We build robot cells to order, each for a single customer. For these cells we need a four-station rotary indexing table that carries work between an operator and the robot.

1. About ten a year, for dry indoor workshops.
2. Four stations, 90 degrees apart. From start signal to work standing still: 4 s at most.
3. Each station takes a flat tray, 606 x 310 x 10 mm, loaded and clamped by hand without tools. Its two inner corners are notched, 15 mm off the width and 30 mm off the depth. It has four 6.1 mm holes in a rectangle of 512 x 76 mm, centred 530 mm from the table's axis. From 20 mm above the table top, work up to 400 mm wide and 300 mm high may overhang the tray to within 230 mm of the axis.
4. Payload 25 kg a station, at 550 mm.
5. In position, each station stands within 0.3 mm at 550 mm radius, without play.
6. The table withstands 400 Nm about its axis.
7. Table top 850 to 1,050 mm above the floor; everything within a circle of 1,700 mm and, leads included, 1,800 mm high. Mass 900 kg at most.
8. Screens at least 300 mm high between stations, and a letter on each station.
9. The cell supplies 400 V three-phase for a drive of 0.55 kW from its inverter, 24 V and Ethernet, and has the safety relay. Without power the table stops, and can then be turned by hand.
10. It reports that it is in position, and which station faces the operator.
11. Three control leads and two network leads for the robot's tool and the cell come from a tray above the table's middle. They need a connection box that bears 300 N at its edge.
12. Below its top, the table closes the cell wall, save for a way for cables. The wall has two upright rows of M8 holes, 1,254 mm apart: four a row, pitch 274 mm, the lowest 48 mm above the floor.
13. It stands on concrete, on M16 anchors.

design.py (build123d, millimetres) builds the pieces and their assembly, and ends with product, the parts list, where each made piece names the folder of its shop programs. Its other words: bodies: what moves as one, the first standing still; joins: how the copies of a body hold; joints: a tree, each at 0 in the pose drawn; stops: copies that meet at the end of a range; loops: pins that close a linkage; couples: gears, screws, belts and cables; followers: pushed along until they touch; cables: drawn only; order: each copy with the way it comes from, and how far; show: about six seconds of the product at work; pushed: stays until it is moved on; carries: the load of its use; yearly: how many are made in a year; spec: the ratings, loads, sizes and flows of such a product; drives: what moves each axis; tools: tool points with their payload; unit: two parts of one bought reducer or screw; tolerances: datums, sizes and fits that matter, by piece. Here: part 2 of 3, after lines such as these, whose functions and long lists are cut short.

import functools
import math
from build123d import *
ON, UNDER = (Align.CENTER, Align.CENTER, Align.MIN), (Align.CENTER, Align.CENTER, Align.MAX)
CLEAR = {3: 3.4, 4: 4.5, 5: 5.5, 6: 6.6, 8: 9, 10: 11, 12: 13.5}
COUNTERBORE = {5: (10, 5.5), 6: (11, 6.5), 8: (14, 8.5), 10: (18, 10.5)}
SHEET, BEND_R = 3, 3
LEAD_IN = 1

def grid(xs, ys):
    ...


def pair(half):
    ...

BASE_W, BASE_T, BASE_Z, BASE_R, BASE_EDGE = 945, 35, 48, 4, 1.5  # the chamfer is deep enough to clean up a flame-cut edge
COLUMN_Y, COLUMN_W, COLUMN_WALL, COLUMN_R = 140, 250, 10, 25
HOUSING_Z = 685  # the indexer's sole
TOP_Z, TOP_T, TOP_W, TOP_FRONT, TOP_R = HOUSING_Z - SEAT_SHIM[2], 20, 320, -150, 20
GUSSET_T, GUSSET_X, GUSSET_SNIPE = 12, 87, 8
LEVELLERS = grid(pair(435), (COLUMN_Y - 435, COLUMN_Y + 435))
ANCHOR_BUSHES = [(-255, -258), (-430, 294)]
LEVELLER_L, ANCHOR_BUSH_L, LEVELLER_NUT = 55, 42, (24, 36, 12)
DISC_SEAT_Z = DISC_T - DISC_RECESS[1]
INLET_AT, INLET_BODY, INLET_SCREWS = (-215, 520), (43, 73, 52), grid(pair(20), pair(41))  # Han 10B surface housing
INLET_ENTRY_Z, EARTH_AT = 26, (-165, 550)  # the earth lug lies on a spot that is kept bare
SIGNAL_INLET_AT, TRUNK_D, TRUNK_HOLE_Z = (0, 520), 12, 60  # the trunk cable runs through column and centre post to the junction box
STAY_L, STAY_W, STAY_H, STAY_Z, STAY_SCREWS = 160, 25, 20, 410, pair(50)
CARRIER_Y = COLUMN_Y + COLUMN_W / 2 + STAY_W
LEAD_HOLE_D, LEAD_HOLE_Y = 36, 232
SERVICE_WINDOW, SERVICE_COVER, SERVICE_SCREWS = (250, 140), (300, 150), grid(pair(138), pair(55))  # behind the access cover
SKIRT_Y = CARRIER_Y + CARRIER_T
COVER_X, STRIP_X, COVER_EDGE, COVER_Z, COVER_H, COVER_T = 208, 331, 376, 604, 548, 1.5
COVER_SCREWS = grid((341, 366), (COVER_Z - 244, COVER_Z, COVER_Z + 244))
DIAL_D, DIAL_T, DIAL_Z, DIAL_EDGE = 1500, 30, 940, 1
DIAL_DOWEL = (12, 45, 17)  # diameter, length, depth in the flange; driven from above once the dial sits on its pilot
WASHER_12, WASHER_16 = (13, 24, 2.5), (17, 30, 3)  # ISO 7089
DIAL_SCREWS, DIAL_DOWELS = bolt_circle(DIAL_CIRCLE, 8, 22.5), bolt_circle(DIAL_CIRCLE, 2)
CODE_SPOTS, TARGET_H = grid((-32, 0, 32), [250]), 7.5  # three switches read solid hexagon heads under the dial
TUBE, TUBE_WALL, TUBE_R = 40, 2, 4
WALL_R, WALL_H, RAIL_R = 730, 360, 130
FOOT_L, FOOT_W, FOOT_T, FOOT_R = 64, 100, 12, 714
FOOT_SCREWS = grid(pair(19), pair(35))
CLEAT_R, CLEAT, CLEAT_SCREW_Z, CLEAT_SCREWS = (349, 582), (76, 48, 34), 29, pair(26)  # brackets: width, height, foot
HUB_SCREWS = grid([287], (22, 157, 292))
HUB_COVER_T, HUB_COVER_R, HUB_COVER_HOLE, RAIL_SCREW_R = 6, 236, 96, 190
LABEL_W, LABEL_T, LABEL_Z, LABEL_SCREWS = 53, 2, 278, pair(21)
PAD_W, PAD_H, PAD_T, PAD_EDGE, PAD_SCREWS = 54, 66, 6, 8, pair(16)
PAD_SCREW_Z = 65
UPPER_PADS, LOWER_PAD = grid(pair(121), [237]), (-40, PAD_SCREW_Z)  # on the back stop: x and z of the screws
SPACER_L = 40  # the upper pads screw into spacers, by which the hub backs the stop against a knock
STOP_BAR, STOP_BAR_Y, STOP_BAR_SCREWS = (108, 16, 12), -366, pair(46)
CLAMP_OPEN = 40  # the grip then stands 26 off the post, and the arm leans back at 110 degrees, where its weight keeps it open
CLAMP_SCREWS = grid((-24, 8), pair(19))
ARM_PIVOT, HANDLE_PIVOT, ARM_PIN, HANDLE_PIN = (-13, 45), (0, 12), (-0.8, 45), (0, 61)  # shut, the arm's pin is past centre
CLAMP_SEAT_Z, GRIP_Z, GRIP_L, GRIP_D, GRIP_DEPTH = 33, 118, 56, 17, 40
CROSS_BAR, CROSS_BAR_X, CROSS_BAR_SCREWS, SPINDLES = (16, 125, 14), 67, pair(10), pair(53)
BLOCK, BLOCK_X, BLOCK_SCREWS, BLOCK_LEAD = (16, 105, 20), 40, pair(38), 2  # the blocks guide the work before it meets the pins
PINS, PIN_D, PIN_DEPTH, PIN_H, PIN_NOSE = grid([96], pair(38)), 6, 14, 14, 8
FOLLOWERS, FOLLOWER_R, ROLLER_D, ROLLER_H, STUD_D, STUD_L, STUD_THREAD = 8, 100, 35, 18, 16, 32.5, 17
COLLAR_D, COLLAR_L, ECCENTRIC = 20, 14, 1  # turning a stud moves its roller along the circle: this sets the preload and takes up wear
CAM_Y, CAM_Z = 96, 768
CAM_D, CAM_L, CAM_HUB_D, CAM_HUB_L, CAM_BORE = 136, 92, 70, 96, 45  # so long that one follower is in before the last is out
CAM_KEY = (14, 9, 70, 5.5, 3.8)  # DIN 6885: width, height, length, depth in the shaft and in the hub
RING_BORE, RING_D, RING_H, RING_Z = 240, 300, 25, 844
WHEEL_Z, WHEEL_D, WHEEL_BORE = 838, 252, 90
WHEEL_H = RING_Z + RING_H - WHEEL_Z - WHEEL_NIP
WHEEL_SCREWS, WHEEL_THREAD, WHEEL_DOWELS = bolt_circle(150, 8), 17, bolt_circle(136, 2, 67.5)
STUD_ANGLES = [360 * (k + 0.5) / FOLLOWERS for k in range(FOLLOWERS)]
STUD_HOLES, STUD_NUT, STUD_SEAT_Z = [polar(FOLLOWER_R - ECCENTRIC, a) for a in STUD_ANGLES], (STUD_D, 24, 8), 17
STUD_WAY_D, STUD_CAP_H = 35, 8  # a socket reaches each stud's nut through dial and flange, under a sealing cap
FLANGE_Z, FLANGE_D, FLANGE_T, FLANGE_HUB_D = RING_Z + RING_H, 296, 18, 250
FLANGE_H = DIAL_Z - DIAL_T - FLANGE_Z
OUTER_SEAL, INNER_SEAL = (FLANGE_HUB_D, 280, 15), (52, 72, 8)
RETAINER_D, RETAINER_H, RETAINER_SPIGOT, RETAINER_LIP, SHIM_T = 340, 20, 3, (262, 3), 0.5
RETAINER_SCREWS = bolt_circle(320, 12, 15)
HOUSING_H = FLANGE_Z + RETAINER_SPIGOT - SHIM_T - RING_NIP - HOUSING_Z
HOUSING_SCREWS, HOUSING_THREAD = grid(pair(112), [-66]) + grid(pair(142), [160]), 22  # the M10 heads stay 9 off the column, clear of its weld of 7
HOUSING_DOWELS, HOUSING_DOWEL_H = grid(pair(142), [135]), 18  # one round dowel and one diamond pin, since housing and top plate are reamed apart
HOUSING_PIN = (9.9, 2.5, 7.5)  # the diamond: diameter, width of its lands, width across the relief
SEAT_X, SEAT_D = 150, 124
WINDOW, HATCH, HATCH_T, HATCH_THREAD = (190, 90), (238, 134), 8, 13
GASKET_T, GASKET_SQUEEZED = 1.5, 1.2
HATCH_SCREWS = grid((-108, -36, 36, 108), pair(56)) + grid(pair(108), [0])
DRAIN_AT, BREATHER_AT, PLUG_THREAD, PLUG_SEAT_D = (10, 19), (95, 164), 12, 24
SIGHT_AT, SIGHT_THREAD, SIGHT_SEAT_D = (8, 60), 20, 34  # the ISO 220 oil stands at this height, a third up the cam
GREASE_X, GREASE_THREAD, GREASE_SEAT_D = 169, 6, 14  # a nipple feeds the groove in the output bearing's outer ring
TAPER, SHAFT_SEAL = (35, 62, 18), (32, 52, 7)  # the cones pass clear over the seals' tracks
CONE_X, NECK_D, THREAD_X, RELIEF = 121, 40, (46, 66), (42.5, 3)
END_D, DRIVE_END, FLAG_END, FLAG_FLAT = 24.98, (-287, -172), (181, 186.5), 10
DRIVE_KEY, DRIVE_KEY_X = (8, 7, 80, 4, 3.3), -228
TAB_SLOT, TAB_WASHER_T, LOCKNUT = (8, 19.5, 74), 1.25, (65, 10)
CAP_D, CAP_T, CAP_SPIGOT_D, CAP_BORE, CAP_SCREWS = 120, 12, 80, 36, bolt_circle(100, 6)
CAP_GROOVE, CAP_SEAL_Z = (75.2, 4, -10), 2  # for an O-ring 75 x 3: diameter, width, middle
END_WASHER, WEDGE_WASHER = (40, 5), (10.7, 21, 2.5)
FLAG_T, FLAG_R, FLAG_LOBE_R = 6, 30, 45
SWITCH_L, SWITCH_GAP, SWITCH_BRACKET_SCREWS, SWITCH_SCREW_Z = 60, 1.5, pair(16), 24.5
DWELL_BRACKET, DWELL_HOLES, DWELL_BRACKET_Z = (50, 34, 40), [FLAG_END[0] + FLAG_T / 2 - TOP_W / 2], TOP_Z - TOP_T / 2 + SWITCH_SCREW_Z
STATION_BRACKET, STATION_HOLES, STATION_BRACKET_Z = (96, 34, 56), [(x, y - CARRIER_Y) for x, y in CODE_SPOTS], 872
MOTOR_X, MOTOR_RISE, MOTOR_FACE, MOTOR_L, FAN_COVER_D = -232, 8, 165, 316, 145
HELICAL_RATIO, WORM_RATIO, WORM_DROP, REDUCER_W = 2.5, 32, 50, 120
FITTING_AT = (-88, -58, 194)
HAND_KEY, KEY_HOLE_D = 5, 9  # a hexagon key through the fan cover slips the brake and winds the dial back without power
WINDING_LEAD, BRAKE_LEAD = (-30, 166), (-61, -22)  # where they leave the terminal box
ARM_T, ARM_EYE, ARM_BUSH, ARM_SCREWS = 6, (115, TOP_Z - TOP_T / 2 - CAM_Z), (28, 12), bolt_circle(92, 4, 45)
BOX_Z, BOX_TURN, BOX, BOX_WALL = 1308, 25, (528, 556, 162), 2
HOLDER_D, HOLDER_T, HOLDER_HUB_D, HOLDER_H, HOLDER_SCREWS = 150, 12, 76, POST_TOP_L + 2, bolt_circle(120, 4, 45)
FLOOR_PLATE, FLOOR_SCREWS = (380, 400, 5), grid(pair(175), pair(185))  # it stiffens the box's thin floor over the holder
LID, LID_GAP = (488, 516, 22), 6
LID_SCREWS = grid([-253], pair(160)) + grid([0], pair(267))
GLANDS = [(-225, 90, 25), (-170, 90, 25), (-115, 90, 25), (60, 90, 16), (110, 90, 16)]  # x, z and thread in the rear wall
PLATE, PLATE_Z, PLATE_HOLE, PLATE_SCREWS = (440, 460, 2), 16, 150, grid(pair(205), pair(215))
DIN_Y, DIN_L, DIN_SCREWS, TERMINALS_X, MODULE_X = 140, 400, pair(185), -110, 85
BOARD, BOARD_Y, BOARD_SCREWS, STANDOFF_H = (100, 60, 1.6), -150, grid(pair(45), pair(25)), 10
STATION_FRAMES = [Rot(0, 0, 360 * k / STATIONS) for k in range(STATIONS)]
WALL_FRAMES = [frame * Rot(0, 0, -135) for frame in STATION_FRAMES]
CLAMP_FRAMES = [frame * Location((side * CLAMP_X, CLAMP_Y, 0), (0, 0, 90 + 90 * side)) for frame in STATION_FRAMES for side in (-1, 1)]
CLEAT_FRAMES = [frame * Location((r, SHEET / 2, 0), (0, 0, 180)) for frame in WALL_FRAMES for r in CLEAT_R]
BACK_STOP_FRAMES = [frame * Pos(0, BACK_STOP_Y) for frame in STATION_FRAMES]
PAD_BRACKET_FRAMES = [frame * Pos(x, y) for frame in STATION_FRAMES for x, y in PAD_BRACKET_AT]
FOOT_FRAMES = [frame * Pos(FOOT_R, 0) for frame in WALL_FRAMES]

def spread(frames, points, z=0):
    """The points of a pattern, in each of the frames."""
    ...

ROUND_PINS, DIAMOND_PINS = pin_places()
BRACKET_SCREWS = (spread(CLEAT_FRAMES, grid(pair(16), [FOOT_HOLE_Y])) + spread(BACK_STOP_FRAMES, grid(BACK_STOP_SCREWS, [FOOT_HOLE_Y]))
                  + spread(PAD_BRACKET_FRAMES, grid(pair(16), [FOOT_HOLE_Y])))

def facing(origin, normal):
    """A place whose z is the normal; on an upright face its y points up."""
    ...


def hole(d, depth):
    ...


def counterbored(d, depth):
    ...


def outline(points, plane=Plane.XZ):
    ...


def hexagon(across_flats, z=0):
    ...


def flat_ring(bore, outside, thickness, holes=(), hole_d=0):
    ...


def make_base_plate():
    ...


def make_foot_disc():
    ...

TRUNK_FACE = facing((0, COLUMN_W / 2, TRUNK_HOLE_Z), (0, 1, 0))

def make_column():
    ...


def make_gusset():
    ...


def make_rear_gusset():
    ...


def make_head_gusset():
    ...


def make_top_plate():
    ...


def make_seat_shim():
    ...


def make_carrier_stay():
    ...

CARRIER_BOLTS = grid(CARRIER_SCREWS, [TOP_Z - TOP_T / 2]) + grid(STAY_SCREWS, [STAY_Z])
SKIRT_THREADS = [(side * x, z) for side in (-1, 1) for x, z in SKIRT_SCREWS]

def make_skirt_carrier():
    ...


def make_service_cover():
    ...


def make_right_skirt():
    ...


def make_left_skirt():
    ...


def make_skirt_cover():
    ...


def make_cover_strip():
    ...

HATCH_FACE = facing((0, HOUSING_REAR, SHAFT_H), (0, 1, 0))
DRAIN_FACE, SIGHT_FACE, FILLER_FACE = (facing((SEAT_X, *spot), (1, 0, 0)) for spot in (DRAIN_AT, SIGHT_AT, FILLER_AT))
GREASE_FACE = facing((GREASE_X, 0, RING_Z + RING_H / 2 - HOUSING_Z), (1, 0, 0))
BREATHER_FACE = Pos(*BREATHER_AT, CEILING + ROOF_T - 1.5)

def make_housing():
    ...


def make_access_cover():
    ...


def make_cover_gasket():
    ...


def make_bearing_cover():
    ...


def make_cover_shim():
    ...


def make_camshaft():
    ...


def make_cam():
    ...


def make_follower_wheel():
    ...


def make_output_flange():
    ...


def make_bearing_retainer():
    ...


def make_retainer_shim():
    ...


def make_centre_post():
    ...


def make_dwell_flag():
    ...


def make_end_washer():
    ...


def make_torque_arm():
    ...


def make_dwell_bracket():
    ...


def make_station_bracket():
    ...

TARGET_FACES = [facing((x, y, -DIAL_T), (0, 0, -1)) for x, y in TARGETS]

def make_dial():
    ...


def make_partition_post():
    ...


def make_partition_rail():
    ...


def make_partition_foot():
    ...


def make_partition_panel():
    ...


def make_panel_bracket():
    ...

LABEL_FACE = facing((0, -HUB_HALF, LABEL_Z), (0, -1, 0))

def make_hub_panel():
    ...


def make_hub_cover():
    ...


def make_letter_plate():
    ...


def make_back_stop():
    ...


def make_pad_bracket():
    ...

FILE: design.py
def make_pad():
    with BuildPart() as part:
        with BuildSketch():
            with Locations((0, PAD_EDGE - PAD_H / 2)):
                RectangleRounded(PAD_W, PAD_H, 1)
            with Locations(*grid(PAD_SCREWS, [0])):
                Circle(CLEAR[4] / 2, mode=Mode.SUBTRACT)
        extrude(amount=PAD_T)
    return part.part


def make_stop_bar():
    with BuildPart() as part:
        Box(*STOP_BAR, align=ON)
        with Locations((0, 0, STOP_BAR[2])), Locations(*grid(STOP_BAR_SCREWS, [0])):
            hole(CLEAR[5], STOP_BAR[2])
    return part.part


def make_locating_block():
    with BuildPart() as part:
        Box(*BLOCK, align=ON)
        chamfer(part.edges().filter_by(Axis.Y).group_by(Axis.Z)[-1].sort_by(Axis.X)[-1], BLOCK_LEAD)
        with Locations((0, 0, BLOCK[2])), Locations(*grid([0], BLOCK_SCREWS)):
            counterbored(5, BLOCK[2])
    return part.part


def make_clamp_bar():
    with BuildPart() as part:
        Box(*CROSS_BAR, align=ON)
        with Locations((0, 0, CROSS_BAR[2])):
            with Locations(*grid([0], CROSS_BAR_SCREWS)):
                counterbored(5, CROSS_BAR[2])
            with Locations(*grid([0], SPINDLES)):
                hole(CLEAR[6], CROSS_BAR[2])
    return part.part


# Inside the junction box
DIN_HOLES = grid(DIN_SCREWS, [DIN_Y])
STANDOFFS = [(x, y + BOARD_Y) for x, y in BOARD_SCREWS]


def make_floor_plate():
    with BuildPart() as part:
        with BuildSketch():
            RectangleRounded(*FLOOR_PLATE[:2], 10)
            for d, places in ((LEAD_HOLE_D, [(0, 0)]), (CLEAR[8], HOLDER_SCREWS), (5, FLOOR_SCREWS)):
                with Locations(*places):
                    Circle(d / 2, mode=Mode.SUBTRACT)
        extrude(amount=FLOOR_PLATE[2])
    return part.part


def make_mounting_plate():
    with BuildPart() as part:
        with BuildSketch():
            RectangleRounded(*PLATE[:2], 6)
            for d, places in ((PLATE_HOLE, [(0, 0)]), (CLEAR[6], PLATE_SCREWS), (CLEAR[4], DIN_HOLES), (4.2, STANDOFFS)):
                with Locations(*places):
                    Circle(d / 2, mode=Mode.SUBTRACT)
        extrude(amount=PLATE[2])
    return part.part


def make_sensor_board():
    with BuildPart() as part:
        with BuildSketch():
            Rectangle(*BOARD[:2])
            with Locations(*BOARD_SCREWS):
                Circle(3.2 / 2, mode=Mode.SUBTRACT)
        extrude(amount=BOARD[2])
    return part.part


# Standard parts
SOCKET_HEAD = {5: (8.5, 4), 6: (10, 5), 8: (13, 6), 10: (16, 8), 12: (18, 10)}  # ISO 4762: head, key
BUTTON_HEAD = {3: (5.7, 1.65, 2), 4: (7.6, 2.2, 2.5), 5: (9.5, 2.75, 3), 6: (10.5, 3.3, 4)}  # ISO 7380: head, height, key


def screw(d, length, head, key, top):
    with BuildPart() as part:
        revolve(outline([(0, -length), (d / 2, -length, min(0.1 * d, 0.6)), *head, (0, top)]), Axis.Z)
        extrude(hexagon(key, top), -0.45 * max(top, d / 2), mode=Mode.SUBTRACT)
    return part.part


@functools.cache
def make_socket_screw(d, length):
    head, key = SOCKET_HEAD[d]
    return screw(d, length, [(d / 2, 0), (head / 2, 0), (head / 2, d, 0.1 * d)], key, d)


@functools.cache
def make_button_screw(d, length):
    head, height, key = BUTTON_HEAD[d]
    return screw(d, length, [(d / 2, 0), (head / 2, 0), (head / 2, 0.15 * height), (0.42 * head, 0.55 * height), (0.24 * head, height)], key, height)


def make_countersunk_screw(d, length):
    return screw(d, length, [(d / 2, -0.62 * d), (1.12 * d, 0)], BUTTON_HEAD[d][2], 0)


def make_set_screw(d, length):
    return screw(d, length, [(d / 2, 0)], d / 2, 0)


def make_nut(d, across_flats, height, collar=0):
    with BuildPart() as part:
        extrude(hexagon(across_flats), height)
        if collar:
            Cylinder(0.45 * across_flats, height + collar, align=ON)
        Hole(d / 2)
    return part.part


def make_dowel(d, length):
    with BuildPart() as part:
        Cylinder(d / 2, length, align=ON)
        chamfer(part.edges().filter_by(GeomType.CIRCLE), d / 10)
    return part.part


def make_pull_dowel(d, length):
    with BuildPart() as part:
        add(make_dowel(d, length))
        with Locations((0, 0, length)):
            hole(d / 2, d)
    return part.part


def make_housing_pin():
    """Its head stands on z = 0 and is relieved along x; the shank above it is pressed into the housing."""
    r, land, waist = (size / 2 for size in HOUSING_PIN)
    with BuildPart() as part:
        revolve(outline([(0, 0), (r, 0, LEAD_IN), (r, HOUSING_DOWEL_H), (10 / 2, HOUSING_DOWEL_H), (10 / 2, 30, LEAD_IN), (0, 30)]), Axis.Z)
        for side in (-1, 1):
            flats = [(land, -r), (waist, 0), (land, r), (2 * r, r), (2 * r, -r)]
            extrude(outline([(side * x, y) for x, y in flats], Plane.XY), HOUSING_DOWEL_H, dir=(0, 0, 1), mode=Mode.SUBTRACT)
    return part.part


def make_locating_pin(diamond=False):
    """Bullet-nosed; z = 0 on the dial. The diamond is relieved along x."""
    r, neck = PIN_D / 2, PIN_H - PIN_NOSE
    with BuildPart() as part:
        with BuildSketch(Plane.XZ):
            with BuildLine():
                Polyline((1, PIN_H), (0, PIN_H), (0, -PIN_DEPTH), (r - 0.6, -PIN_DEPTH), (r, 0.6 - PIN_DEPTH), (r, neck))
                TangentArc((r, neck), (1, PIN_H), tangent=(0, 1))
            make_face()
        revolve(axis=Axis.Z)
        if diamond:
            for side in (-1, 1):
                flats = [(0.8, -r), (2.3, 0), (0.8, r), (PIN_D, r), (PIN_D, -r)]
                extrude(outline([(side * x, y) for x, y in flats], Plane.XY), PIN_H, dir=(0, 0, 1), mode=Mode.SUBTRACT)
    return part.part


def make_key(width, height, length):
    with BuildPart() as part:
        with BuildSketch():
            SlotOverall(length, width)
        extrude(amount=height)
    return part.part


def make_o_ring(bore, cord):
    with BuildPart() as part:
        Torus((bore + cord) / 2, cord / 2)
    return part.part


def turned_part(profile):
    with BuildPart() as part:
        revolve(outline(profile), Axis.Z)
    return part.part


def make_lip_seal(shaft, outside, width):
    """Open toward -z."""
    a, b = shaft / 2, outside / 2
    return turned_part([(b, 0), (b, width), (a + 1.5, width), (a, 0.3 * width), (a, 0.2 * width), (a + 2.5, 0.2 * width),
                        (a + 3.5, width - 2), (b - 2, width - 2), (b - 2, 0)])


# In both kinds of roller bearing, rollers and cage are drawn in one with the inner ring
def roller_path(gap):
    mid = (RING_BORE + RING_D) / 4 + gap
    return [(mid, 0), (mid, RING_H / 2 - 7), (mid + 7, RING_H / 2), (mid, RING_H / 2 + 7), (mid, RING_H)]


def make_output_inner_ring():
    return turned_part([(RING_BORE / 2, 0, 2), *roller_path(-0.03), (RING_BORE / 2, RING_H, 2)])


def make_output_outer_ring():
    r, middle = RING_D / 2, RING_H / 2
    grease_groove = [(r, middle + 2), (r - 1, middle + 1), (r - 1, middle - 1), (r, middle - 2)]
    with BuildPart() as part:
        revolve(outline([(r, 0, 2), *roller_path(0.03), (r, RING_H, 2), *grease_groove]), Axis.Z)
        with Locations(*[facing((side * r, 0, middle), (side, 0, 0)) for side in (-1, 1)]):
            hole(1.6, 12)
    return part.part


def make_bearing_cone():
    bore, _, width = TAPER
    return turned_part([(bore / 2, 0, 1), (25, 0), (28.95, 3), (28.95, 4), (25.6, width - 1.5), (22, width), (bore / 2, width, 1)])


def make_bearing_cup():
    _, outside, width = TAPER
    return turned_part([(29, 4), (outside / 2, 4, 0.5), (outside / 2, width, 1), (25.25, width)])


def make_follower():
    """Its eccentric collar stands toward -x; a hexagon key turns it at the stud's end."""
    # The roller turns on needles; it is drawn in one with its stud
    with BuildPart() as part:
        revolve(outline([(0, -ROLLER_H - 1.6), (13.5, -ROLLER_H - 1.6), (13.5, -ROLLER_H - 0.8), (ROLLER_D / 2, -ROLLER_H - 0.8, 0.6),
                         (ROLLER_D / 2, -0.8, 0.6), (13.5, -0.8), (13.5, 0), (STUD_D / 2, 0), (STUD_D / 2, STUD_L, 1), (0, STUD_L)]), Axis.Z)
        with Locations((-ECCENTRIC, 0)):
            Cylinder(COLLAR_D / 2 - 0.01, COLLAR_L, align=ON)
        chamfer([e for e in part.edges().filter_by(GeomType.CIRCLE) if abs(e.center().Z - COLLAR_L) < 0.1 and e.radius > STUD_D / 2 + 1], 0.5)
        extrude(hexagon(8, STUD_L), -6, mode=Mode.SUBTRACT)
    return part.part


def make_locknut():
    outside, width = LOCKNUT
    with BuildPart() as part:
        revolve(outline([(CAM_BORE / 2, 0), (outside / 2, 0, 2), (outside / 2, width, 0.5), (CAM_BORE / 2, width)]), Axis.Z)
        with PolarLocations(outside / 2, 4):
            Box(5, 6, width, align=ON, mode=Mode.SUBTRACT)
    return part.part


def make_tab_washer():
    # One tooth is bent into a slot of the tightened locknut; all are drawn flat
    with BuildPart() as part:
        with BuildSketch():
            Circle(28)
            with PolarLocations(30, 13):
                Rectangle(9, 6)
            Circle(CAM_BORE / 2 + 0.1, mode=Mode.SUBTRACT)
            with Locations((0, NECK_D / 2 + 0.2)):
                Rectangle(6, 4, align=(Align.CENTER, Align.MIN))
        extrude(amount=TAB_WASHER_T)
    return part.part


def hex_fitting(thread, length, across_flats, height, bore=0, nose=None):
    """Thread toward -z, hexagon on z = 0, and a round nose (diameter, length) above it."""
    with BuildPart() as part:
        Cylinder(thread / 2, length, align=UNDER)
        extrude(hexagon(across_flats), height)
        if nose:
            Cylinder(nose[0] / 2, height + nose[1], align=ON)
            chamfer(part.edges().filter_by(GeomType.CIRCLE).sort_by(Axis.Z)[-1], 1)
        if bore:
            Hole(bore / 2)
    return part.part


def make_grease_nipple():
    """DIN 71412 A."""
    with BuildPart() as part:
        extrude(hexagon(7), 3)
        Cylinder(GREASE_THREAD / 2, 5.5, align=UNDER)
        revolve(outline([(0, 3), (2.4, 3), (2.4, 6), (3.25, 7.5), (2, 10), (0, 10)]), Axis.Z)
        Hole(0.75)
    return part.part


def make_switch():
    """Its sensing face is on z = 0, and looks up."""
    return turned_part([(0, 0), (5, 0), (5, -2), (6, -2), (6, 8 - SWITCH_L), (4.5, 8 - SWITCH_L), (4.5, -SWITCH_L), (0, -SWITCH_L)])


INLET_ENTRIES = {d: facing((0, side * INLET_BODY[1] / 2, INLET_ENTRY_Z), (0, side, 0)) for d, side in ((25, -1), (16, 1))}  # by thread


def make_inlet(*threads):
    with BuildPart() as part:
        with BuildSketch():
            RectangleRounded(52, 94, 5)
            with Locations(*INLET_SCREWS):
                Circle(CLEAR[5] / 2, mode=Mode.SUBTRACT)
        extrude(amount=5)
        with BuildSketch():
            RectangleRounded(*INLET_BODY[:2], 5)
        extrude(amount=INLET_BODY[2])
        with Locations((0, 0, INLET_BODY[2])):  # the socket, keyed by a rib
            Box(34, 58, 12, align=UNDER, mode=Mode.SUBTRACT)
            with Locations((15.5, 12, 0)):
                Box(3, 4, 12, align=UNDER)
        for d in threads:
            with Locations(INLET_ENTRIES[d]):
                hole(d, 14)
    return part.part


def make_earth_lug():
    """Its barrel points to +y."""
    with BuildPart() as part:
        with BuildSketch():
            Circle(6)
            Rectangle(6, 12, align=(Align.CENTER, Align.MIN))
            Circle(3.2, mode=Mode.SUBTRACT)
        extrude(amount=1)
        with Locations(facing((0, 20, 3.6), (0, 1, 0))):
            Cylinder(3.5, 12, align=UNDER)
            hole(5, 10)
    return part.part


def make_grommet(length, lanes):
    """Its flange lies on z = 0, and its body is pushed into a lead hole. Lanes: the places of the holes, by diameter."""
    with BuildPart() as part:
        revolve(outline([(0, -length), (LEAD_HOLE_D / 2 + 0.25, -length, 1), (LEAD_HOLE_D / 2 + 0.25, 0), (21, 0), (21, 3, 1), (0, 3)]), Axis.Z)
        for d, places in lanes.items():
            with Locations(*places):
                Hole(d / 2)
    return part.part


# Gearmotor. The reducer's origin is the middle of its hollow shaft, the motor's the middle of its flange.
# It is bought whole; its teeth, the reducer's bearings and its own screws are left out
def make_reducer_case():
    with BuildPart() as part:
        with BuildSketch(Plane.YZ) as side:
            Circle(62)
            with Locations((-42, -50)):
                RectangleRounded(216, 84, 14)
            with Locations((-128, -18)):
                RectangleRounded(50, 164, 14)
            with Locations((-60, 0)):
                Rectangle(120, 90)
        extrude(amount=50, both=True)
        chamfer(part.faces().filter_by(Axis.X).edges(), 3)
        Cylinder(56, REDUCER_W, rotation=(0, 90, 0))
        with Locations(facing((0, -MOTOR_FACE, MOTOR_RISE), (0, -1, 0))):
            Cylinder(70, 14, align=UNDER)
            hole(36, 50)
        Cylinder(22.55, REDUCER_W, rotation=(0, 90, 0), mode=Mode.SUBTRACT)
        Cylinder(46, 40.2, rotation=(0, 90, 0), mode=Mode.SUBTRACT)
        for d, first, last in ((20.1, -148, 58), (34, -36, 36), (88, -142.1, -117.9)):
            with Locations(facing((0, last, -WORM_DROP), (0, 1, 0))):
                hole(d, last - first)
        with Locations(facing((REDUCER_W / 2, 0, 0), (1, 0, 0))), Locations(*ARM_SCREWS):
            hole(6, 14)
    return part.part


def make_worm_wheel():
    with BuildPart() as part:
        Cylinder(22.5, REDUCER_W, rotation=(0, 90, 0))
        Cylinder(30, 40, rotation=(0, 90, 0))
        Cylinder(38, 26, rotation=(0, 90, 0))
        Cylinder(round(END_D) / 2, REDUCER_W, rotation=(0, 90, 0), mode=Mode.SUBTRACT)
        Box(REDUCER_W, DRIVE_KEY[0], round(END_D) / 2 + DRIVE_KEY[4], align=ON, mode=Mode.SUBTRACT)
    return part.part


def make_worm_shaft():
    return turned_part([(0, -57), (10, -57), (10, -30), (11.5, -30), (11.5, 30), (10, 30), (10, 118), (41, 118), (41, 142), (10, 142), (10, 147), (0, 147)])


def make_motor_frame():
    with BuildPart() as part:
        Cylinder(62, 212, align=ON)
        Cylinder(70, 14, align=ON)
        with Locations((0, 0, 24)), PolarLocations(65, 28):
            Box(11, 3, 176, align=ON)
        with Locations((0, 0, 200)):
            Cylinder(FAN_COVER_D / 2 - 1.5, 12, align=ON)
        with BuildSketch(Plane.YZ.offset(-50)):  # terminal box
            with Locations((0, 145)):
                RectangleRounded(-2 * FITTING_AT[1], 140, 8)
        extrude(amount=-60)
        with BuildSketch(Plane.YZ.offset(-68)):
            with Locations((0, 145)):
                RectangleRounded(-2 * FITTING_AT[1] - 16, 130, 4)
        extrude(amount=-50, mode=Mode.SUBTRACT)
        with Locations(facing(FITTING_AT, (0, -1, 0))):
            hole(25, 10)
        for place, d, depth in ((facing((-68, *WINDING_LEAD), (-1, 0, 0)), 9, 26), (facing((-68, BRAKE_LEAD[1], 190), (-1, 0, 0)), 18, 10),
                                (Pos(*BRAKE_LEAD, 212), 6, 22)):
            with Locations(place):
                hole(d, depth)
        with Locations((0, 0, 224)):
            Cylinder(FAN_COVER_D / 2, 24, mode=Mode.SUBTRACT)
        for d, first, last in ((110, 16, 196), (40, 0, 212)):
            with Locations((0, 0, last)):
                hole(d, last - first)
    return part.part


def make_motor_stator():
    return turned_part([(33, 55), (36, 55), (38, 28, 4), (52, 28, 4), (52, 55), (55, 55), (55, 155), (52, 155), (52, 182, 4), (38, 182, 4), (36, 155), (33, 155)])


def make_motor_rotor():
    with BuildPart() as part:
        revolve(outline([(0, -47), (16.5, -47), (16.5, -23), (8.5, -23), (8.5, 14.1), (12, 14.1), (12, 55), (32.6, 55), (32.6, 155), (12, 155), (12, 197.9),
                         (8.5, 197.9), (8.5, 302), (0, 302)]), Axis.Z)
        extrude(hexagon(HAND_KEY, 302), -8, mode=Mode.SUBTRACT)
    return part.part


def make_motor_bearing():
    return turned_part([(8.53, 0, 0.5), (20, 0, 0.5), (20, 12, 0.5), (8.53, 12, 0.5)])


def make_brake_disc():
    return turned_part([(8.5, 212.2), (46, 212.2), (46, 220), (16, 220), (16, 232), (8.5, 232)])


def make_brake_magnet():
    with BuildPart() as part:
        revolve(outline([(18, 220.2), (58, 220.2), (58, 262, 2), (18, 262)]), Axis.Z)
        with Locations((0, 0, 212)), PolarLocations(53, 3):
            Cylinder(4, 10, align=ON)
    return part.part


def make_motor_fan():
    with BuildPart() as part:
        revolve(outline([(8.5, 268), (60, 268), (60, 271), (15, 274), (15, 300), (8.5, 300)]), Axis.Z)
        with Locations((0, 0, 270)), PolarLocations(38, 9):
            Box(48, 2, 26, align=ON)
    return part.part


def make_fan_cover():
    pitch, field = 9, 54
    with BuildPart() as part:
        with Locations((0, 0, MOTOR_L)):
            Cylinder(FAN_COVER_D / 2, MOTOR_L - 216, align=UNDER)
        fillet(part.edges().sort_by(Axis.Z)[-1], 14)
        offset(amount=-1.5, openings=part.faces().sort_by(Axis.Z)[0])
        with Locations((0, 0, 212)):
            Cylinder(FAN_COVER_D / 2, 4, align=ON)
            Cylinder(FAN_COVER_D / 2 - 3, 4, align=ON, mode=Mode.SUBTRACT)
        cells = [pitch * (k - 5.5) for k in range(12)]
        with Locations(*[(x, y, MOTOR_L) for x, y in grid(cells, cells) if math.hypot(x, y) < field and max(abs(x), abs(y)) > 2 * pitch]):
            Box(6.5, 6.5, 2, align=UNDER, mode=Mode.SUBTRACT)
        with Locations((0, 0, MOTOR_L)):
            hole(KEY_HOLE_D, 2)
    return part.part


def make_terminal_lid():
    with BuildPart() as part:
        with BuildSketch(Plane.YZ.offset(-110)):
            with Locations((0, 145)):
                RectangleRounded(-2 * FITTING_AT[1], 140, 8)
        extrude(amount=-8)
        chamfer(part.faces().sort_by(Axis.X)[0].edges(), 3)
    return part.part


def make_terminal_block(length, width, height, ways):
    """A row of screw terminals on z = 0."""
    with BuildPart() as part:
        Box(length, width, height, align=ON)
        with Locations((0, 0, height)), GridLocations(length / ways, width / 2, ways, 2):
            hole(4, 4)
    return part.part


# Toggle clamp: from the middle outward lie arm, link, cheeks and handle
LINK_Y, CHEEK_Y, HANDLE_Y, CLAMP_PLATE = 4.6, 7.7, 10.8, 3
LINK_W, CHEEK_W, HANDLE_W = (2 * y + CLAMP_PLATE for y in (LINK_Y, CHEEK_Y, HANDLE_Y))


def clamp_pin(spot, d, length, heads=False):
    with Locations((spot[0], 0, spot[1])):
        Cylinder(d / 2, length + 0.2 * heads, rotation=(90, 0, 0))
    if heads:
        with Locations(*[facing((spot[0], side * (length / 2 + 0.1), spot[1]), (0, side, 0)) for side in (-1, 1)]):
            Cone(0.75 * d, 0.5 * d, 1.2, align=ON)


def make_clamp_base():
    opened = Vector(HANDLE_PIVOT) + Vector(-9.5, 20).rotate(Axis.Z, CLAMP_OPEN)  # the handle lands on this pin
    with BuildPart() as part:
        with BuildSketch():
            with Locations((-8, 0)):
                RectangleRounded(44, 50, 3)
            with Locations(*CLAMP_SCREWS):
                Circle(CLEAR[5] / 2, mode=Mode.SUBTRACT)
        extrude(amount=CLAMP_PLATE)
        for side in (-1, 1):
            with BuildSketch(Plane.XZ.offset(CHEEK_Y * side)):
                Polygon((-29, 0), (8, 0), (8, 14), (-7, 47), (-19, 47), (-29, 20), align=None)
                with Locations(ARM_PIVOT):
                    Circle(7)
            extrude(amount=CLAMP_PLATE / 2, both=True)
        clamp_pin(ARM_PIVOT, 6, CHEEK_W)
        clamp_pin(HANDLE_PIVOT, 6, HANDLE_W, heads=True)
        clamp_pin((opened.X, opened.Y), 5, HANDLE_W)
    return part.part


def make_clamp_arm():
    back, top = CROSS_BAR_X - CROSS_BAR[0] / 2 - 0.5, ARM_PIVOT[1] + 7
    with BuildPart() as part:
        with BuildSketch(Plane.XZ):
            SlotCenterPoint((18, ARM_PIVOT[1]), ARM_PIVOT, 14)
            with Locations(ARM_PIVOT, ARM_PIN):
                Circle(3.03, mode=Mode.SUBTRACT)
        extrude(amount=3, both=True)
        extrude(outline([(back - 9, CLAMP_SEAT_Z - 11), (back + 18, CLAMP_SEAT_Z - 11), (back + 18, CLAMP_SEAT_Z), (back, CLAMP_SEAT_Z),
                         (back, top + 2), (back - 9, top + 2)]), 16, both=True)
        with Locations(*[(CROSS_BAR_X, y, CLAMP_SEAT_Z) for y in CROSS_BAR_SCREWS]):
            hole(5, 11)
    return part.part

def make_clamp_link():
    x, z = lug = (9, ARM_PIN[1] + 9.5)  # it lands on the arm just past centre
    with BuildPart() as part:
        for side in (-1, 1):
            with BuildSketch(Plane.XZ.offset(LINK_Y * side)):
                SlotCenterPoint((Vector(ARM_PIN) + Vector(HANDLE_PIN)) / 2, ARM_PIN, 12)
                Polygon(ARM_PIN, (x + 4, z - 4), (x + 4, z + 3.5), (0, HANDLE_PIN[1] + 3), align=None)
            extrude(amount=CLAMP_PLATE / 2, both=True)
        clamp_pin(ARM_PIN, 6, LINK_W)
        clamp_pin(HANDLE_PIN, 6, HANDLE_W, heads=True)
        clamp_pin(lug, 5, LINK_W)
    return part.part


def make_clamp_handle():
    top, outer, inner = GRIP_Z + GRIP_DEPTH, HANDLE_W / 2, HANDLE_W / 2 - CLAMP_PLATE
    with BuildPart() as part:
        with BuildSketch(Plane.XZ):
            SlotCenterPoint((0, top / 2 + 10), HANDLE_PIVOT, 14)
            with Locations(HANDLE_PIVOT, HANDLE_PIN):
                Circle(3.03, mode=Mode.SUBTRACT)
        extrude(amount=HANDLE_W, both=True)
        half = [(0, 92), (inner, 73), (inner, 0), (outer, 0), (outer, 74), (3, 96), (3, top)]
        extrude(outline(half + [(-y, z) for y, z in reversed(half[1:])], Plane.YZ), 10, both=True, mode=Mode.INTERSECT)
    return part.part


def make_clamp_grip():
    with BuildPart() as part:
        Cylinder(GRIP_D / 2, GRIP_L, align=ON)
        fillet(part.edges().sort_by(Axis.Z)[-1], 6)
        fillet(part.edges().sort_by(Axis.Z)[0], 0.5)
        Box(14, 6, GRIP_DEPTH, align=ON, mode=Mode.SUBTRACT)
    return part.part


def make_spindle():
    with BuildPart() as part:
        extrude(hexagon(10), 4)
        Cylinder(3, 44, align=ON)
    return part.part


def make_spindle_tip():
    return turned_part([(0, 0), (4, 0), (6.5, 5), (6.5, 8), (0, 8)])


def make_enclosure():
    width, depth, height = BOX
    with BuildPart() as part:
        with BuildSketch():
            RectangleRounded(width, depth, 3)
        extrude(amount=height)
        with Locations((0, 0, height)):
            Box(LID[0] - 16, LID[1] - 16, LID_GAP + LID[2] - BOX_WALL, align=ON)
        with Locations((0, 0, BOX_WALL)):
            Box(width - 2 * BOX_WALL, depth - 2 * BOX_WALL, height - 2 * BOX_WALL, align=ON, mode=Mode.SUBTRACT)
            Box(LID[0] - 20, LID[1] - 20, 2 * height, align=ON, mode=Mode.SUBTRACT)
        with BuildSketch():  # wall lugs
            with Locations(*grid(pair(185), pair(depth / 2 + 10))):
                RectangleRounded(44, 36, 6)
            with Locations(*grid(pair(185), pair(depth / 2 + 14))):
                Circle(5.5, mode=Mode.SUBTRACT)
        extrude(amount=BOX_WALL)
        with Locations((width / 2 - 13, 0, height + 3)):  # hinge; the lid is screwed shut and has no joint
            Cylinder(4, LID[1] - 30, rotation=(90, 0, 0))
        for places, z, length in ((PLATE_SCREWS, PLATE_Z, PLATE_Z - 1), (LID_SCREWS, height + LID_GAP, 16)):
            with Locations(*[(x, y, z) for x, y in places]):
                Cylinder(7, length, align=UNDER)
                hole(6, 13)
        with Locations((0, 0, BOX_WALL)):
            hole(LEAD_HOLE_D, BOX_WALL)
            with Locations(*HOLDER_SCREWS):
                hole(CLEAR[8], BOX_WALL)
            with Locations(*FLOOR_SCREWS):
                hole(CLEAR[5], BOX_WALL)
        for x, z, thread in GLANDS:
            with Locations(facing((x, depth / 2, z), (0, 1, 0))):
                Cylinder(thread / 2 + 5, 8, align=UNDER)
                hole(thread, 8)
    return part.part


def make_enclosure_lid():
    # Its gasket, which bears on the box's collar, is drawn in one with it
    with BuildPart() as part:
        with BuildSketch():
            RectangleRounded(*LID[:2], 4)
        extrude(amount=LID[2])
        fillet(part.edges().group_by(Axis.Z)[-1], 2)
        with Locations(*LID_SCREWS):
            Box(20, 20, 4, align=ON)
            Hole(CLEAR[6] / 2)
        Box(LID[0] - 2 * BOX_WALL, LID[1] - 2 * BOX_WALL, LID[2] - BOX_WALL, align=ON, mode=Mode.SUBTRACT)
    return part.part


RAIL_H = 7.5


def make_din_rail():
    """EN 60715 TS 35 x 7.5."""
    half = [(13.5, 0), (13.5, RAIL_H - 1), (17.5, RAIL_H - 1), (17.5, RAIL_H), (12.5, RAIL_H), (12.5, 1)]
    with BuildPart() as part:
        extrude(outline(half + [(-y, z) for y, z in reversed(half)], Plane.YZ), DIN_L / 2, both=True)
        with Locations(*grid(DIN_SCREWS, [0])):
            Hole(CLEAR[4] / 2)
    return part.part


def make_rail_unit(length, width, height, ways):
    """Terminals or a module, whose catches hook under the rail's edges; z = 0 on the rail."""
    with BuildPart() as part:
        add(make_terminal_block(length, width, height, ways))
        for side in (-1, 1):
            hook = [(17.5, 0), (19.5, 0), (19.5, -3), (18, -3), (17, -1), (17.5, -1)]
            extrude(outline([(side * y, z) for y, z in hook], Plane.YZ), length / 2, both=True)
    return part.part


def make_lead_plug(size):
    """A square plug with a key rib, lying on its side; the lead enters at z = 0."""
    with BuildPart() as part:
        Cylinder(0.4 * size, 0.6 * size, align=ON)
        with BuildSketch(Plane.XY.offset(0.6 * size)):
            RectangleRounded(size, size, 0.15 * size)
        extrude(amount=2 * size)
        Cylinder(0.27 * size, 0.4 * size, align=ON, mode=Mode.SUBTRACT)
        with Locations((0, 0, 2.6 * size)):
            Box(0.7 * size, 0.7 * size, 0.4 * size, align=UNDER, mode=Mode.SUBTRACT)
            with Locations((0.3 * size, 0)):
                Box(0.1 * size, 2, 0.4 * size, align=UNDER)
    return part.part


# Places
DIAL = Pos(0, 0, DIAL_Z)
HOUSING = Pos(0, 0, HOUSING_Z)
CAMSHAFT = Pos(0, CAM_Y, CAM_Z)
REDUCER = CAMSHAFT * Pos(MOTOR_X, 0, 0)
MOTOR = REDUCER * facing((0, -MOTOR_FACE, MOTOR_RISE), (0, -1, 0))
TORQUE_ARM = REDUCER * facing((REDUCER_W / 2, 0, 0), (1, 0, 0))
ARM_EYE_AT = TORQUE_ARM * Pos(*ARM_EYE)
JUNCTION = Location((0, 0, BOX_Z), (0, 0, BOX_TURN))
HOLDER = JUNCTION * Pos(0, 0, -HOLDER_H)
FLOOR_TOP = BOX_WALL + FLOOR_PLATE[2]
PLATE_TOP = JUNCTION * Pos(0, 0, PLATE_Z + PLATE[2])
BOARD_AT = JUNCTION * Pos(0, BOARD_Y, PLATE_Z + STANDOFF_H)
LID_TOP = BOX[2] + LID_GAP + LID[2]
INLET, SIGNAL_INLET = Pos(*INLET_AT, BASE_Z), Pos(*SIGNAL_INLET_AT, BASE_Z)
TRUNK_GLAND, TRUNK_BUSHING = SIGNAL_INLET * INLET_ENTRIES[25], Pos(0, COLUMN_Y, BASE_Z) * TRUNK_FACE
FITTINGS = [MOTOR * facing(FITTING_AT, (0, -1, 0)), INLET * INLET_ENTRIES[25]]
EARTH_GLAND, EARTH_LUG = INLET * INLET_ENTRIES[16], Pos(*EARTH_AT, BASE_Z)
GLAND_FACES = [JUNCTION * facing((x, BOX[1] / 2, z), (0, 1, 0)) for x, z, _ in GLANDS]
FLIP = Rot(180, 0, 0)
UPRIGHT = Rot(90, 0, 0)
DWELL_MOUNT = Location((TOP_W / 2, CAM_Y, DWELL_BRACKET_Z), (0, 0, -90)) * FLIP
STATION_MOUNT = Location((0, CARRIER_Y, STATION_BRACKET_Z), (0, 180, 0))
BRACKET_FACE = facing((0, -SHEET, 0), (0, -1, 0))
SWITCHES = [(FLAG_END[0] + FLAG_T / 2, CAM_Y, CAM_Z - FLAG_LOBE_R - SWITCH_GAP)] + [(x, y, DIAL_Z - DIAL_T - TARGET_H - SWITCH_GAP) for x, y in CODE_SPOTS]
SWITCH_SEATS = [DWELL_BRACKET_Z] + [STATION_BRACKET_Z] * len(CODE_SPOTS)
STUDS = [Rot(0, 0, a) * Pos(FOLLOWER_R, 0, WHEEL_Z) for a in STUD_ANGLES]
UPPER_PAD_FRAMES = [DIAL * frame * BRACKET_FACE * Location((x, z, 0), (0, 0, 180)) for frame in BACK_STOP_FRAMES for x, z in UPPER_PADS]
LOWER_PAD_FRAMES = ([DIAL * frame * BRACKET_FACE * Pos(*LOWER_PAD) for frame in BACK_STOP_FRAMES]
                    + [DIAL * frame * BRACKET_FACE * Pos(0, PAD_SCREW_Z) for frame in PAD_BRACKET_FRAMES])
PAD_FRAMES = UPPER_PAD_FRAMES + LOWER_PAD_FRAMES
CLEAT_FACES = [DIAL * frame * BRACKET_FACE for frame in CLEAT_FRAMES]
SERVICE_FACE = facing((0, SKIRT_Y, CAM_Z), (0, 1, 0))
CLAMPS, WALLS, STATION_TOPS = ([DIAL * frame for frame in frames] for frames in (CLAMP_FRAMES, WALL_FRAMES, STATION_FRAMES))
CORNER_R = (COLUMN_W / 2 - COLUMN_R) * math.sqrt(2) + COLUMN_R
STAND = UPRIGHT * Pos(0, 0, -GUSSET_T / 2)
LEAD_PLUGS = [JUNCTION * facing((x, y, LID_TOP + d / 2), (1, 0, 0)) for x, y, d in ((-90, 50, 28), (-90, 10, 28), (-90, -30, 28), (-60, -70, 16), (-60, -95, 16))]


def along_shaft(x):
    """On the camshaft at x, looking away from the cam."""
    return CAMSHAFT * facing((x, 0, 0), (math.copysign(1, x), 0, 0))


def skirt_face(side, behind):
    """On the skirt's plane: its x runs outward on that side."""
    return Pos(0, SKIRT_Y + behind, 0) * Rot(0, 0, 90 - 90 * side) * UPRIGHT


if __name__ == "__main__":
    gusset_plate, rear_gusset, head_gusset = make_gusset(), make_rear_gusset(), make_head_gusset()
    leveller, anchor_bush = hex_fitting(24, LEVELLER_L, 32, 12, 17), hex_fitting(24, ANCHOR_BUSH_L, 32, 11, 17)
    leveller_nut, foot_disc, seat_shim = make_nut(*LEVELLER_NUT), make_foot_disc(), make_seat_shim()
    skirt_cover, cover_strip = make_skirt_cover(), make_cover_strip()
    tab_washer, locknut, cone, cup = make_tab_washer(), make_locknut(), make_bearing_cone(), make_bearing_cup()
    bearing_cover, cover_shim, o_ring, shaft_seal = make_bearing_cover(), make_cover_shim(), make_o_ring(75, 3), make_lip_seal(*SHAFT_SEAL)
    follower, stud_washer, stud_nut = make_follower(), flat_ring(*WASHER_16), make_nut(*STUD_NUT)
    stud_cap = turned_part([(0, -2), (STUD_WAY_D / 2 - 2, -2), (STUD_WAY_D / 2 - 2, -STUD_CAP_H), (STUD_WAY_D / 2, -STUD_CAP_H, 0.5), (STUD_WAY_D / 2, 0), (0, 0)])
    end_washer, motor_bearing, target = make_end_washer(), make_motor_bearing(), hex_fitting(12, 16, 18, TARGET_H)
    dowel_10, dowel_12, round_pin, diamond_pin = make_dowel(10, 30), make_pull_dowel(*DIAL_DOWEL[:2]), make_locating_pin(), make_locating_pin(diamond=True)
    arm_screw, holder_screw, dial_washer = make_countersunk_screw(6, 16), make_set_screw(8, 12), flat_ring(*WASHER_12)
    switch, switch_nut, nut_6, thin_nut_6 = make_switch(), make_nut(12, 18, 6), make_nut(6, 10, 5.2), make_nut(6, 10, 3.2)
    lock_nut_6, lock_nut_4, spacer = make_nut(6, 10, 5.2, 1.8), make_nut(4, 7, 3.2, 1.8), make_nut(4, 7, SPACER_L)
    fitting, lead_bushing = hex_fitting(25, 8, 32, 28, 14, (26, 41)), make_grommet(TOP_T - 1, {30: [(0, 0)]})
    post, rail, foot, panel = make_partition_post(), make_partition_rail(), make_partition_foot(), make_partition_panel()
    panel_bracket, hub_panel, letter_plate = make_panel_bracket(), make_hub_panel(), make_letter_plate()
    back_stop, pad_bracket, pad, stop_bar = make_back_stop(), make_pad_bracket(), make_pad(), make_stop_bar()
    clamp_base, clamp_arm, clamp_link, clamp_handle, grip = make_clamp_base(), make_clamp_arm(), make_clamp_link(), make_clamp_handle(), make_clamp_grip()
    block, clamp_bar, spindle, spindle_tip = make_locating_block(), make_clamp_bar(), make_spindle(), make_spindle_tip()
    large_gland, small_gland = hex_fitting(25, 8, 34, 12, 16.2, (33, 40)), hex_fitting(16, 8, 20, 6, 7.2, (19, 18))
    large_plug, small_plug, standoff = make_lead_plug(28), make_lead_plug(16), flat_ring(3, 4.2, STANDOFF_H)
    socket, button = make_socket_screw, make_button_screw
    caps = [along_shaft(x) for x in pair(SEAT_X + SHIM_T)]
    hatch = HOUSING * HATCH_FACE
    shaft_ends, wedge_washer = [along_shaft(x) for x in (MOTOR_X - REDUCER_W / 2, FLAG_END[0] + FLAG_T)], flat_ring(*WEDGE_WASHER)
    bar_z, spindle_spots = CLAMP_SEAT_Z + CROSS_BAR[2], grid([CROSS_BAR_X], SPINDLES)
    assembly = Compound(children=[
        Pos(0, 0, BASE_Z - BASE_T) * make_base_plate(),  # Base plate-1
        Pos(0, COLUMN_Y, BASE_Z) * make_column(),  # Column-1
        *[Pos(0, COLUMN_Y, BASE_Z) * Rot(0, 0, a) * Pos(CORNER_R, 0) * STAND * gusset_plate for a in (-135, -45)],  # Gusset
        *[Location((x, COLUMN_Y + COLUMN_W / 2, BASE_Z), (0, 0, 90)) * STAND * rear_gusset for x in pair(GUSSET_X)],  # Rear gusset
        *[Location((x, COLUMN_Y - COLUMN_W / 2, TOP_Z - TOP_T), (0, 0, -90)) * FLIP * STAND * head_gusset for x in pair(GUSSET_X)],  # Head gusset
        Pos(0, 0, TOP_Z - TOP_T) * make_top_plate(),  # Top plate-1
        Location((0, CARRIER_Y, STAY_Z), (-90, 0, 0)) * make_carrier_stay(),  # Carrier stay-1
        *[Pos(x, y, DISC_SEAT_Z + LEVELLER_L) * leveller for x, y in LEVELLERS],  # Levelling screw
        *[Pos(x, y, BASE_Z) * leveller_nut for x, y in LEVELLERS],  # Levelling nut
        *[Pos(x, y, DISC_SEAT_Z + ANCHOR_BUSH_L) * anchor_bush for x, y in ANCHOR_BUSHES],  # Anchor bush
        *[Pos(x, y) * foot_disc for x, y in LEVELLERS + ANCHOR_BUSHES],  # Foot disc
        INLET * make_inlet(25, 16),  # Power inlet-1
        SIGNAL_INLET * make_inlet(25),  # Signal inlet-1
        *[place * socket(5, 16) for place in spread([INLET, SIGNAL_INLET], INLET_SCREWS, 5)],  # Inlet screw
        TRUNK_GLAND * hex_fitting(25, 8, 30, 8, TRUNK_D + 0.2, (28, 22)),  # Trunk gland-1
        EARTH_GLAND * small_gland,  # Earth gland-1
        EARTH_LUG * make_earth_lug(),  # Earth lug-1
        EARTH_LUG * Pos(0, 0, 1) * button(6, 12),  # Earth screw-1
        *[place * lead_bushing for place in (Pos(0, 0, TOP_Z - TOP_T) * FLIP, Pos(0, LEAD_HOLE_Y, TOP_Z), TRUNK_BUSHING)],  # Lead bushing
        Pos(0, SKIRT_Y, 0) * UPRIGHT * make_skirt_carrier(),  # Skirt carrier-1
        *[facing((x, SKIRT_Y, z), (0, 1, 0)) * socket(8, 20) for x, z in CARRIER_BOLTS],  # Carrier screw
        SERVICE_FACE * make_service_cover(),  # Service cover-1
        *[place * button(6, 8) for place in spread([SERVICE_FACE], SERVICE_SCREWS, COVER_T)],  # Service screw
        Pos(0, SKIRT_Y, 0) * make_left_skirt(),  # Left skirt-1
        Pos(0, SKIRT_Y, 0) * make_right_skirt(),  # Right skirt-1
        *[facing((x, SKIRT_Y + SHEET, z), (0, 1, 0)) * button(6, 10) for x, z in SKIRT_THREADS],  # Skirt screw
        *[skirt_face(side, -COVER_T / 2) * skirt_cover for side in (-1, 1)],  # Skirt cover
        *[skirt_face(side, -COVER_T - SHEET / 2) * cover_strip for side in (-1, 1)],  # Cover strip
        *[facing((side * x, SKIRT_Y - COVER_T - SHEET, z), (0, -1, 0)) * button(6, 16) for side in (-1, 1) for x, z in COVER_SCREWS],  # Strip screw
        *[facing((side * x, SKIRT_Y + SHEET, z), (0, 1, 0)) * lock_nut_6 for side in (-1, 1) for x, z in COVER_SCREWS],  # Strip nut

        HOUSING * make_housing(),  # Housing-1
        Pos(*HOUSING_DOWELS[0], HOUSING_Z - HOUSING_DOWEL_H) * dowel_10,  # Housing dowel-1
        Pos(*HOUSING_DOWELS[1], HOUSING_Z - HOUSING_DOWEL_H) * make_housing_pin(),  # Housing pin-1
        *[Pos(x, y, TOP_Z) * seat_shim for x, y in HOUSING_SCREWS],  # Seat shim
        *[Pos(x, y, TOP_Z - TOP_T) * FLIP * socket(10, 40) for x, y in HOUSING_SCREWS],  # Housing screw
        CAMSHAFT * make_cam(),  # Cam-1
        CAMSHAFT * make_camshaft(),  # Camshaft-1
        CAMSHAFT * Pos(0, 0, CAM_BORE / 2 - CAM_KEY[3]) * make_key(*CAM_KEY[:3]),  # Cam key-1
        CAMSHAFT * Pos(DRIVE_KEY_X, 0, round(END_D) / 2 - DRIVE_KEY[3]) * make_key(*DRIVE_KEY[:3]),  # Drive key-1
        *[along_shaft(x) * tab_washer for x in pair(CAM_HUB_L / 2)],  # Tab washer
        *[along_shaft(x) * locknut for x in pair(CAM_HUB_L / 2 + TAB_WASHER_T)],  # Locknut
        *[along_shaft(x) * cone for x in pair(CONE_X)],  # Bearing cone
        *[along_shaft(x) * cup for x in pair(CONE_X)],  # Bearing cup
        *[along_shaft(x) * cover_shim for x in pair(SEAT_X)],  # Cover shim
        *[cap * bearing_cover for cap in caps],  # Bearing cover
        *[cap * Pos(0, 0, CAP_GROOVE[2]) * o_ring for cap in caps],  # Cover O-ring
        *[cap * Pos(0, 0, CAP_SEAL_Z - SHAFT_SEAL[2]) * shaft_seal for cap in caps],  # Shaft seal
        *[place * socket(6, 20) for place in spread(caps, CAP_SCREWS, CAP_T - COUNTERBORE[6][1])],  # Bearing cover screw
        HOUSING * make_centre_post(),  # Centre post-1
        Pos(0, 0, WHEEL_Z) * make_follower_wheel(),  # Follower wheel-1
        *[stud * follower for stud in STUDS],  # Follower
        *[stud * Pos(0, 0, STUD_SEAT_Z) * stud_washer for stud in STUDS],  # Stud washer
        *[stud * Pos(0, 0, STUD_SEAT_Z + WASHER_16[2]) * stud_nut for stud in STUDS],  # Stud nut
        Pos(0, 0, RING_Z) * make_output_inner_ring(),  # Output inner ring-1
        Pos(0, 0, RING_Z) * make_output_outer_ring(),  # Output outer ring-1
        HOUSING * Pos(0, 0, HOUSING_H) * make_retainer_shim(),  # Retainer shim-1
        Pos(0, 0, FLANGE_Z) * make_bearing_retainer(),  # Bearing retainer-1
        Pos(0, 0, FLANGE_Z + RETAINER_H - RETAINER_LIP[1] - OUTER_SEAL[2]) * make_lip_seal(*OUTER_SEAL),  # Output seal-1
        *[Pos(x, y, FLANGE_Z + RETAINER_H - COUNTERBORE[8][1]) * socket(8, 25) for x, y in RETAINER_SCREWS],  # Retainer screw
        *[Pos(x, y, WHEEL_Z + WHEEL_H - 15) * dowel_10 for x, y in WHEEL_DOWELS],  # Wheel dowel
        Pos(0, 0, FLANGE_Z) * make_output_flange(),  # Output flange-1
        *[Pos(x, y, FLANGE_Z + FLANGE_H - COUNTERBORE[10][1]) * socket(10, 45) for x, y in WHEEL_SCREWS],  # Flange screw
        Pos(0, 0, FLANGE_Z + FLANGE_H - 2) * make_lip_seal(*INNER_SEAL),  # Post seal-1
        *[Pos(x, y, FLANGE_Z + FLANGE_H - LEAD_IN) * stud_cap for x, y in STUD_HOLES],  # Stud cap
        hatch * make_cover_gasket(),  # Cover gasket-1
        hatch * Pos(0, 0, GASKET_SQUEEZED) * make_access_cover(),  # Access cover-1
        *[place * socket(6, 20) for place in spread([hatch], HATCH_SCREWS, GASKET_SQUEEZED + HATCH_T)],  # Access cover screw
        HOUSING * SIGHT_FACE * hex_fitting(SIGHT_THREAD, 8, 27, 8, 0, (22, 2)),  # Sight glass-1
        HOUSING * DRAIN_FACE * hex_fitting(PLUG_THREAD, 10, 17, 7),  # Drain plug-1
        HOUSING * FILLER_FACE * hex_fitting(SIGHT_THREAD, 10, 27, 8),  # Filler plug-1
        HOUSING * GREASE_FACE * make_grease_nipple(),  # Grease nipple-1
        HOUSING * BREATHER_FACE * hex_fitting(PLUG_THREAD, 10, 17, 7, 3, (16, 12)),  # Breather-1

        REDUCER * make_reducer_case(),  # Reducer case-1
        REDUCER * make_worm_wheel(),  # Worm wheel-1
        REDUCER * facing((0, 0, -WORM_DROP), (0, -1, 0)) * make_worm_shaft(),  # Worm shaft-1
        MOTOR * make_motor_frame(),  # Motor frame-1
        MOTOR * make_motor_stator(),  # Motor stator-1
        MOTOR * make_motor_rotor(),  # Motor rotor-1
        *[MOTOR * Pos(0, 0, z) * motor_bearing for z in (2, 198)],  # Motor bearing
        MOTOR * make_brake_disc(),  # Brake disc-1
        MOTOR * make_brake_magnet(),  # Brake magnet-1
        MOTOR * make_motor_fan(),  # Motor fan-1
        MOTOR * make_fan_cover(),  # Fan cover-1
        MOTOR * make_terminal_lid(),  # Terminal lid-1
        MOTOR * facing((-68, 15, 175), (-1, 0, 0)) * make_terminal_block(54, 36, 26, 3),  # Motor terminals-1
        MOTOR * facing((-68, 15, 110), (-1, 0, 0)) * make_terminal_block(42, 30, 26, 3),  # Brake rectifier-1
        *[place * fitting for place in FITTINGS],  # Conduit fitting
        TORQUE_ARM * make_torque_arm(),  # Torque arm-1
        *[place * arm_screw for place in spread([TORQUE_ARM], ARM_SCREWS, ARM_T - 0.1)],  # Arm screw
        ARM_EYE_AT * flat_ring(10.2, *ARM_BUSH),  # Arm bush-1
        ARM_EYE_AT * FLIP * socket(10, 30),  # Bush screw-1
        along_shaft(FLAG_END[0]) * make_dwell_flag(),  # Dwell flag-1
        *[end * end_washer for end in shaft_ends],  # End washer
        *[end * Pos(0, 0, END_WASHER[1]) * wedge_washer for end in shaft_ends],  # Lock washer
        *[end * Pos(0, 0, END_WASHER[1] + WEDGE_WASHER[2]) * socket(10, 30) for end in shaft_ends],  # End screw
        DWELL_MOUNT * make_dwell_bracket(),  # Dwell bracket-1
        STATION_MOUNT * make_station_bracket(),  # Station bracket-1
        *[place * button(6, 10) for place in spread([DWELL_MOUNT * BRACKET_FACE, STATION_MOUNT * BRACKET_FACE], grid(SWITCH_BRACKET_SCREWS, [SWITCH_SCREW_Z]))],  # Switch bracket screw
        *[Pos(at) * switch for at in SWITCHES],  # Switch
        *[Pos(x, y, seat + lift) * switch_nut for (x, y, _), seat in zip(SWITCHES, SWITCH_SEATS) for lift in (0, -SHEET - 6)],  # Switch nut

        DIAL * make_dial(),  # Dial-1
        *[Pos(x, y, DIAL_Z - DIAL_T - DIAL_DOWEL[2]) * dowel_12 for x, y in DIAL_DOWELS],  # Dial dowel
        *[Pos(x, y, DIAL_Z) * dial_washer for x, y in DIAL_SCREWS],  # Dial washer
        *[Pos(x, y, DIAL_Z + WASHER_12[2]) * socket(12, 50) for x, y in DIAL_SCREWS],  # Dial screw
        *[DIAL * face * target for face in TARGET_FACES],  # Target
        *[DIAL * frame * foot for frame in FOOT_FRAMES],  # Partition foot
        *[wall * Pos(WALL_R - TUBE / 2, 0, FOOT_T) * post for wall in WALLS],  # Partition post
        *[wall * Plane((RAIL_R, 0, WALL_H - TUBE / 2), (0, 0, 1), (1, 0, 0)).location * rail for wall in WALLS],  # Partition rail
        *[wall * UPRIGHT * panel for wall in WALLS],  # Partition panel
        *[DIAL * place * socket(8, 25) for place in spread(FOOT_FRAMES, FOOT_SCREWS, FOOT_T)],  # Foot screw
        *[DIAL * frame * panel_bracket for frame in CLEAT_FRAMES],  # Panel bracket
        *[place * button(6, 12) for place in spread(CLEAT_FACES, grid(CLEAT_SCREWS, [CLEAT_SCREW_Z]))],  # Panel screw
        *[place * FLIP * nut_6 for place in spread(CLEAT_FACES, grid(CLEAT_SCREWS, [CLEAT_SCREW_Z]), -2 * SHEET)],  # Panel nut
        *[DIAL * place * Pos(0, 0, SHEET) * button(6, 16) for place in BRACKET_SCREWS],  # Bracket screw
        *[station * hub_panel for station in STATION_TOPS],  # Hub panel
        *[wall * facing((r, -1.5 * SHEET, z), (0, -1, 0)) * button(6, 16) for wall in WALLS for r, z in HUB_SCREWS],  # Hub screw
        *[wall * facing((r, 1.5 * SHEET, z), (0, 1, 0)) * nut_6 for wall in WALLS for r, z in HUB_SCREWS],  # Hub nut
        DIAL * Pos(0, 0, WALL_H - TUBE - HUB_COVER_T) * make_hub_cover(),  # Hub cover-1
        *[wall * Pos(RAIL_SCREW_R, 0, WALL_H - TUBE + TUBE_WALL) * button(6, 8) for wall in WALLS],  # Rail screw
        *[station * LABEL_FACE * letter_plate for station in STATION_TOPS],  # Letter plate
        *[place * button(3, 6) for place in spread([station * LABEL_FACE for station in STATION_TOPS], grid(LABEL_SCREWS, [0]), LABEL_T)],  # Letter screw
        *[DIAL * frame * back_stop for frame in BACK_STOP_FRAMES],  # Back stop
        *[DIAL * frame * pad_bracket for frame in PAD_BRACKET_FRAMES],  # Pad bracket
        *[frame * pad for frame in PAD_FRAMES],  # Pad
        *[place * button(4, 16) for place in spread(PAD_FRAMES, grid(PAD_SCREWS, [0]), PAD_T)],  # Pad screw
        *[place * FLIP * spacer for place in spread(UPPER_PAD_FRAMES, grid(PAD_SCREWS, [0]), -SHEET)],  # Pad spacer
        *[place * FLIP * lock_nut_4 for place in spread(LOWER_PAD_FRAMES, grid(PAD_SCREWS, [0]), -SHEET)],  # Pad nut
        *[station * Pos(0, STOP_BAR_Y) * stop_bar for station in STATION_TOPS],  # Stop bar
        *[place * socket(5, 25) for place in spread(STATION_TOPS, grid(STOP_BAR_SCREWS, [STOP_BAR_Y]), STOP_BAR[2])],  # Stop bar screw
        *[clamp * Pos(BLOCK_X, 0) * block for clamp in CLAMPS],  # Locating block
        *[place * socket(5, 25) for place in spread(CLAMPS, grid([BLOCK_X], BLOCK_SCREWS), BLOCK[2] - COUNTERBORE[5][1])],  # Block screw
        *[DIAL * place * round_pin for place in ROUND_PINS],  # Locating pin
        *[DIAL * place * diamond_pin for place in DIAMOND_PINS],  # Diamond pin
        *[clamp * clamp_base for clamp in CLAMPS],  # Clamp base
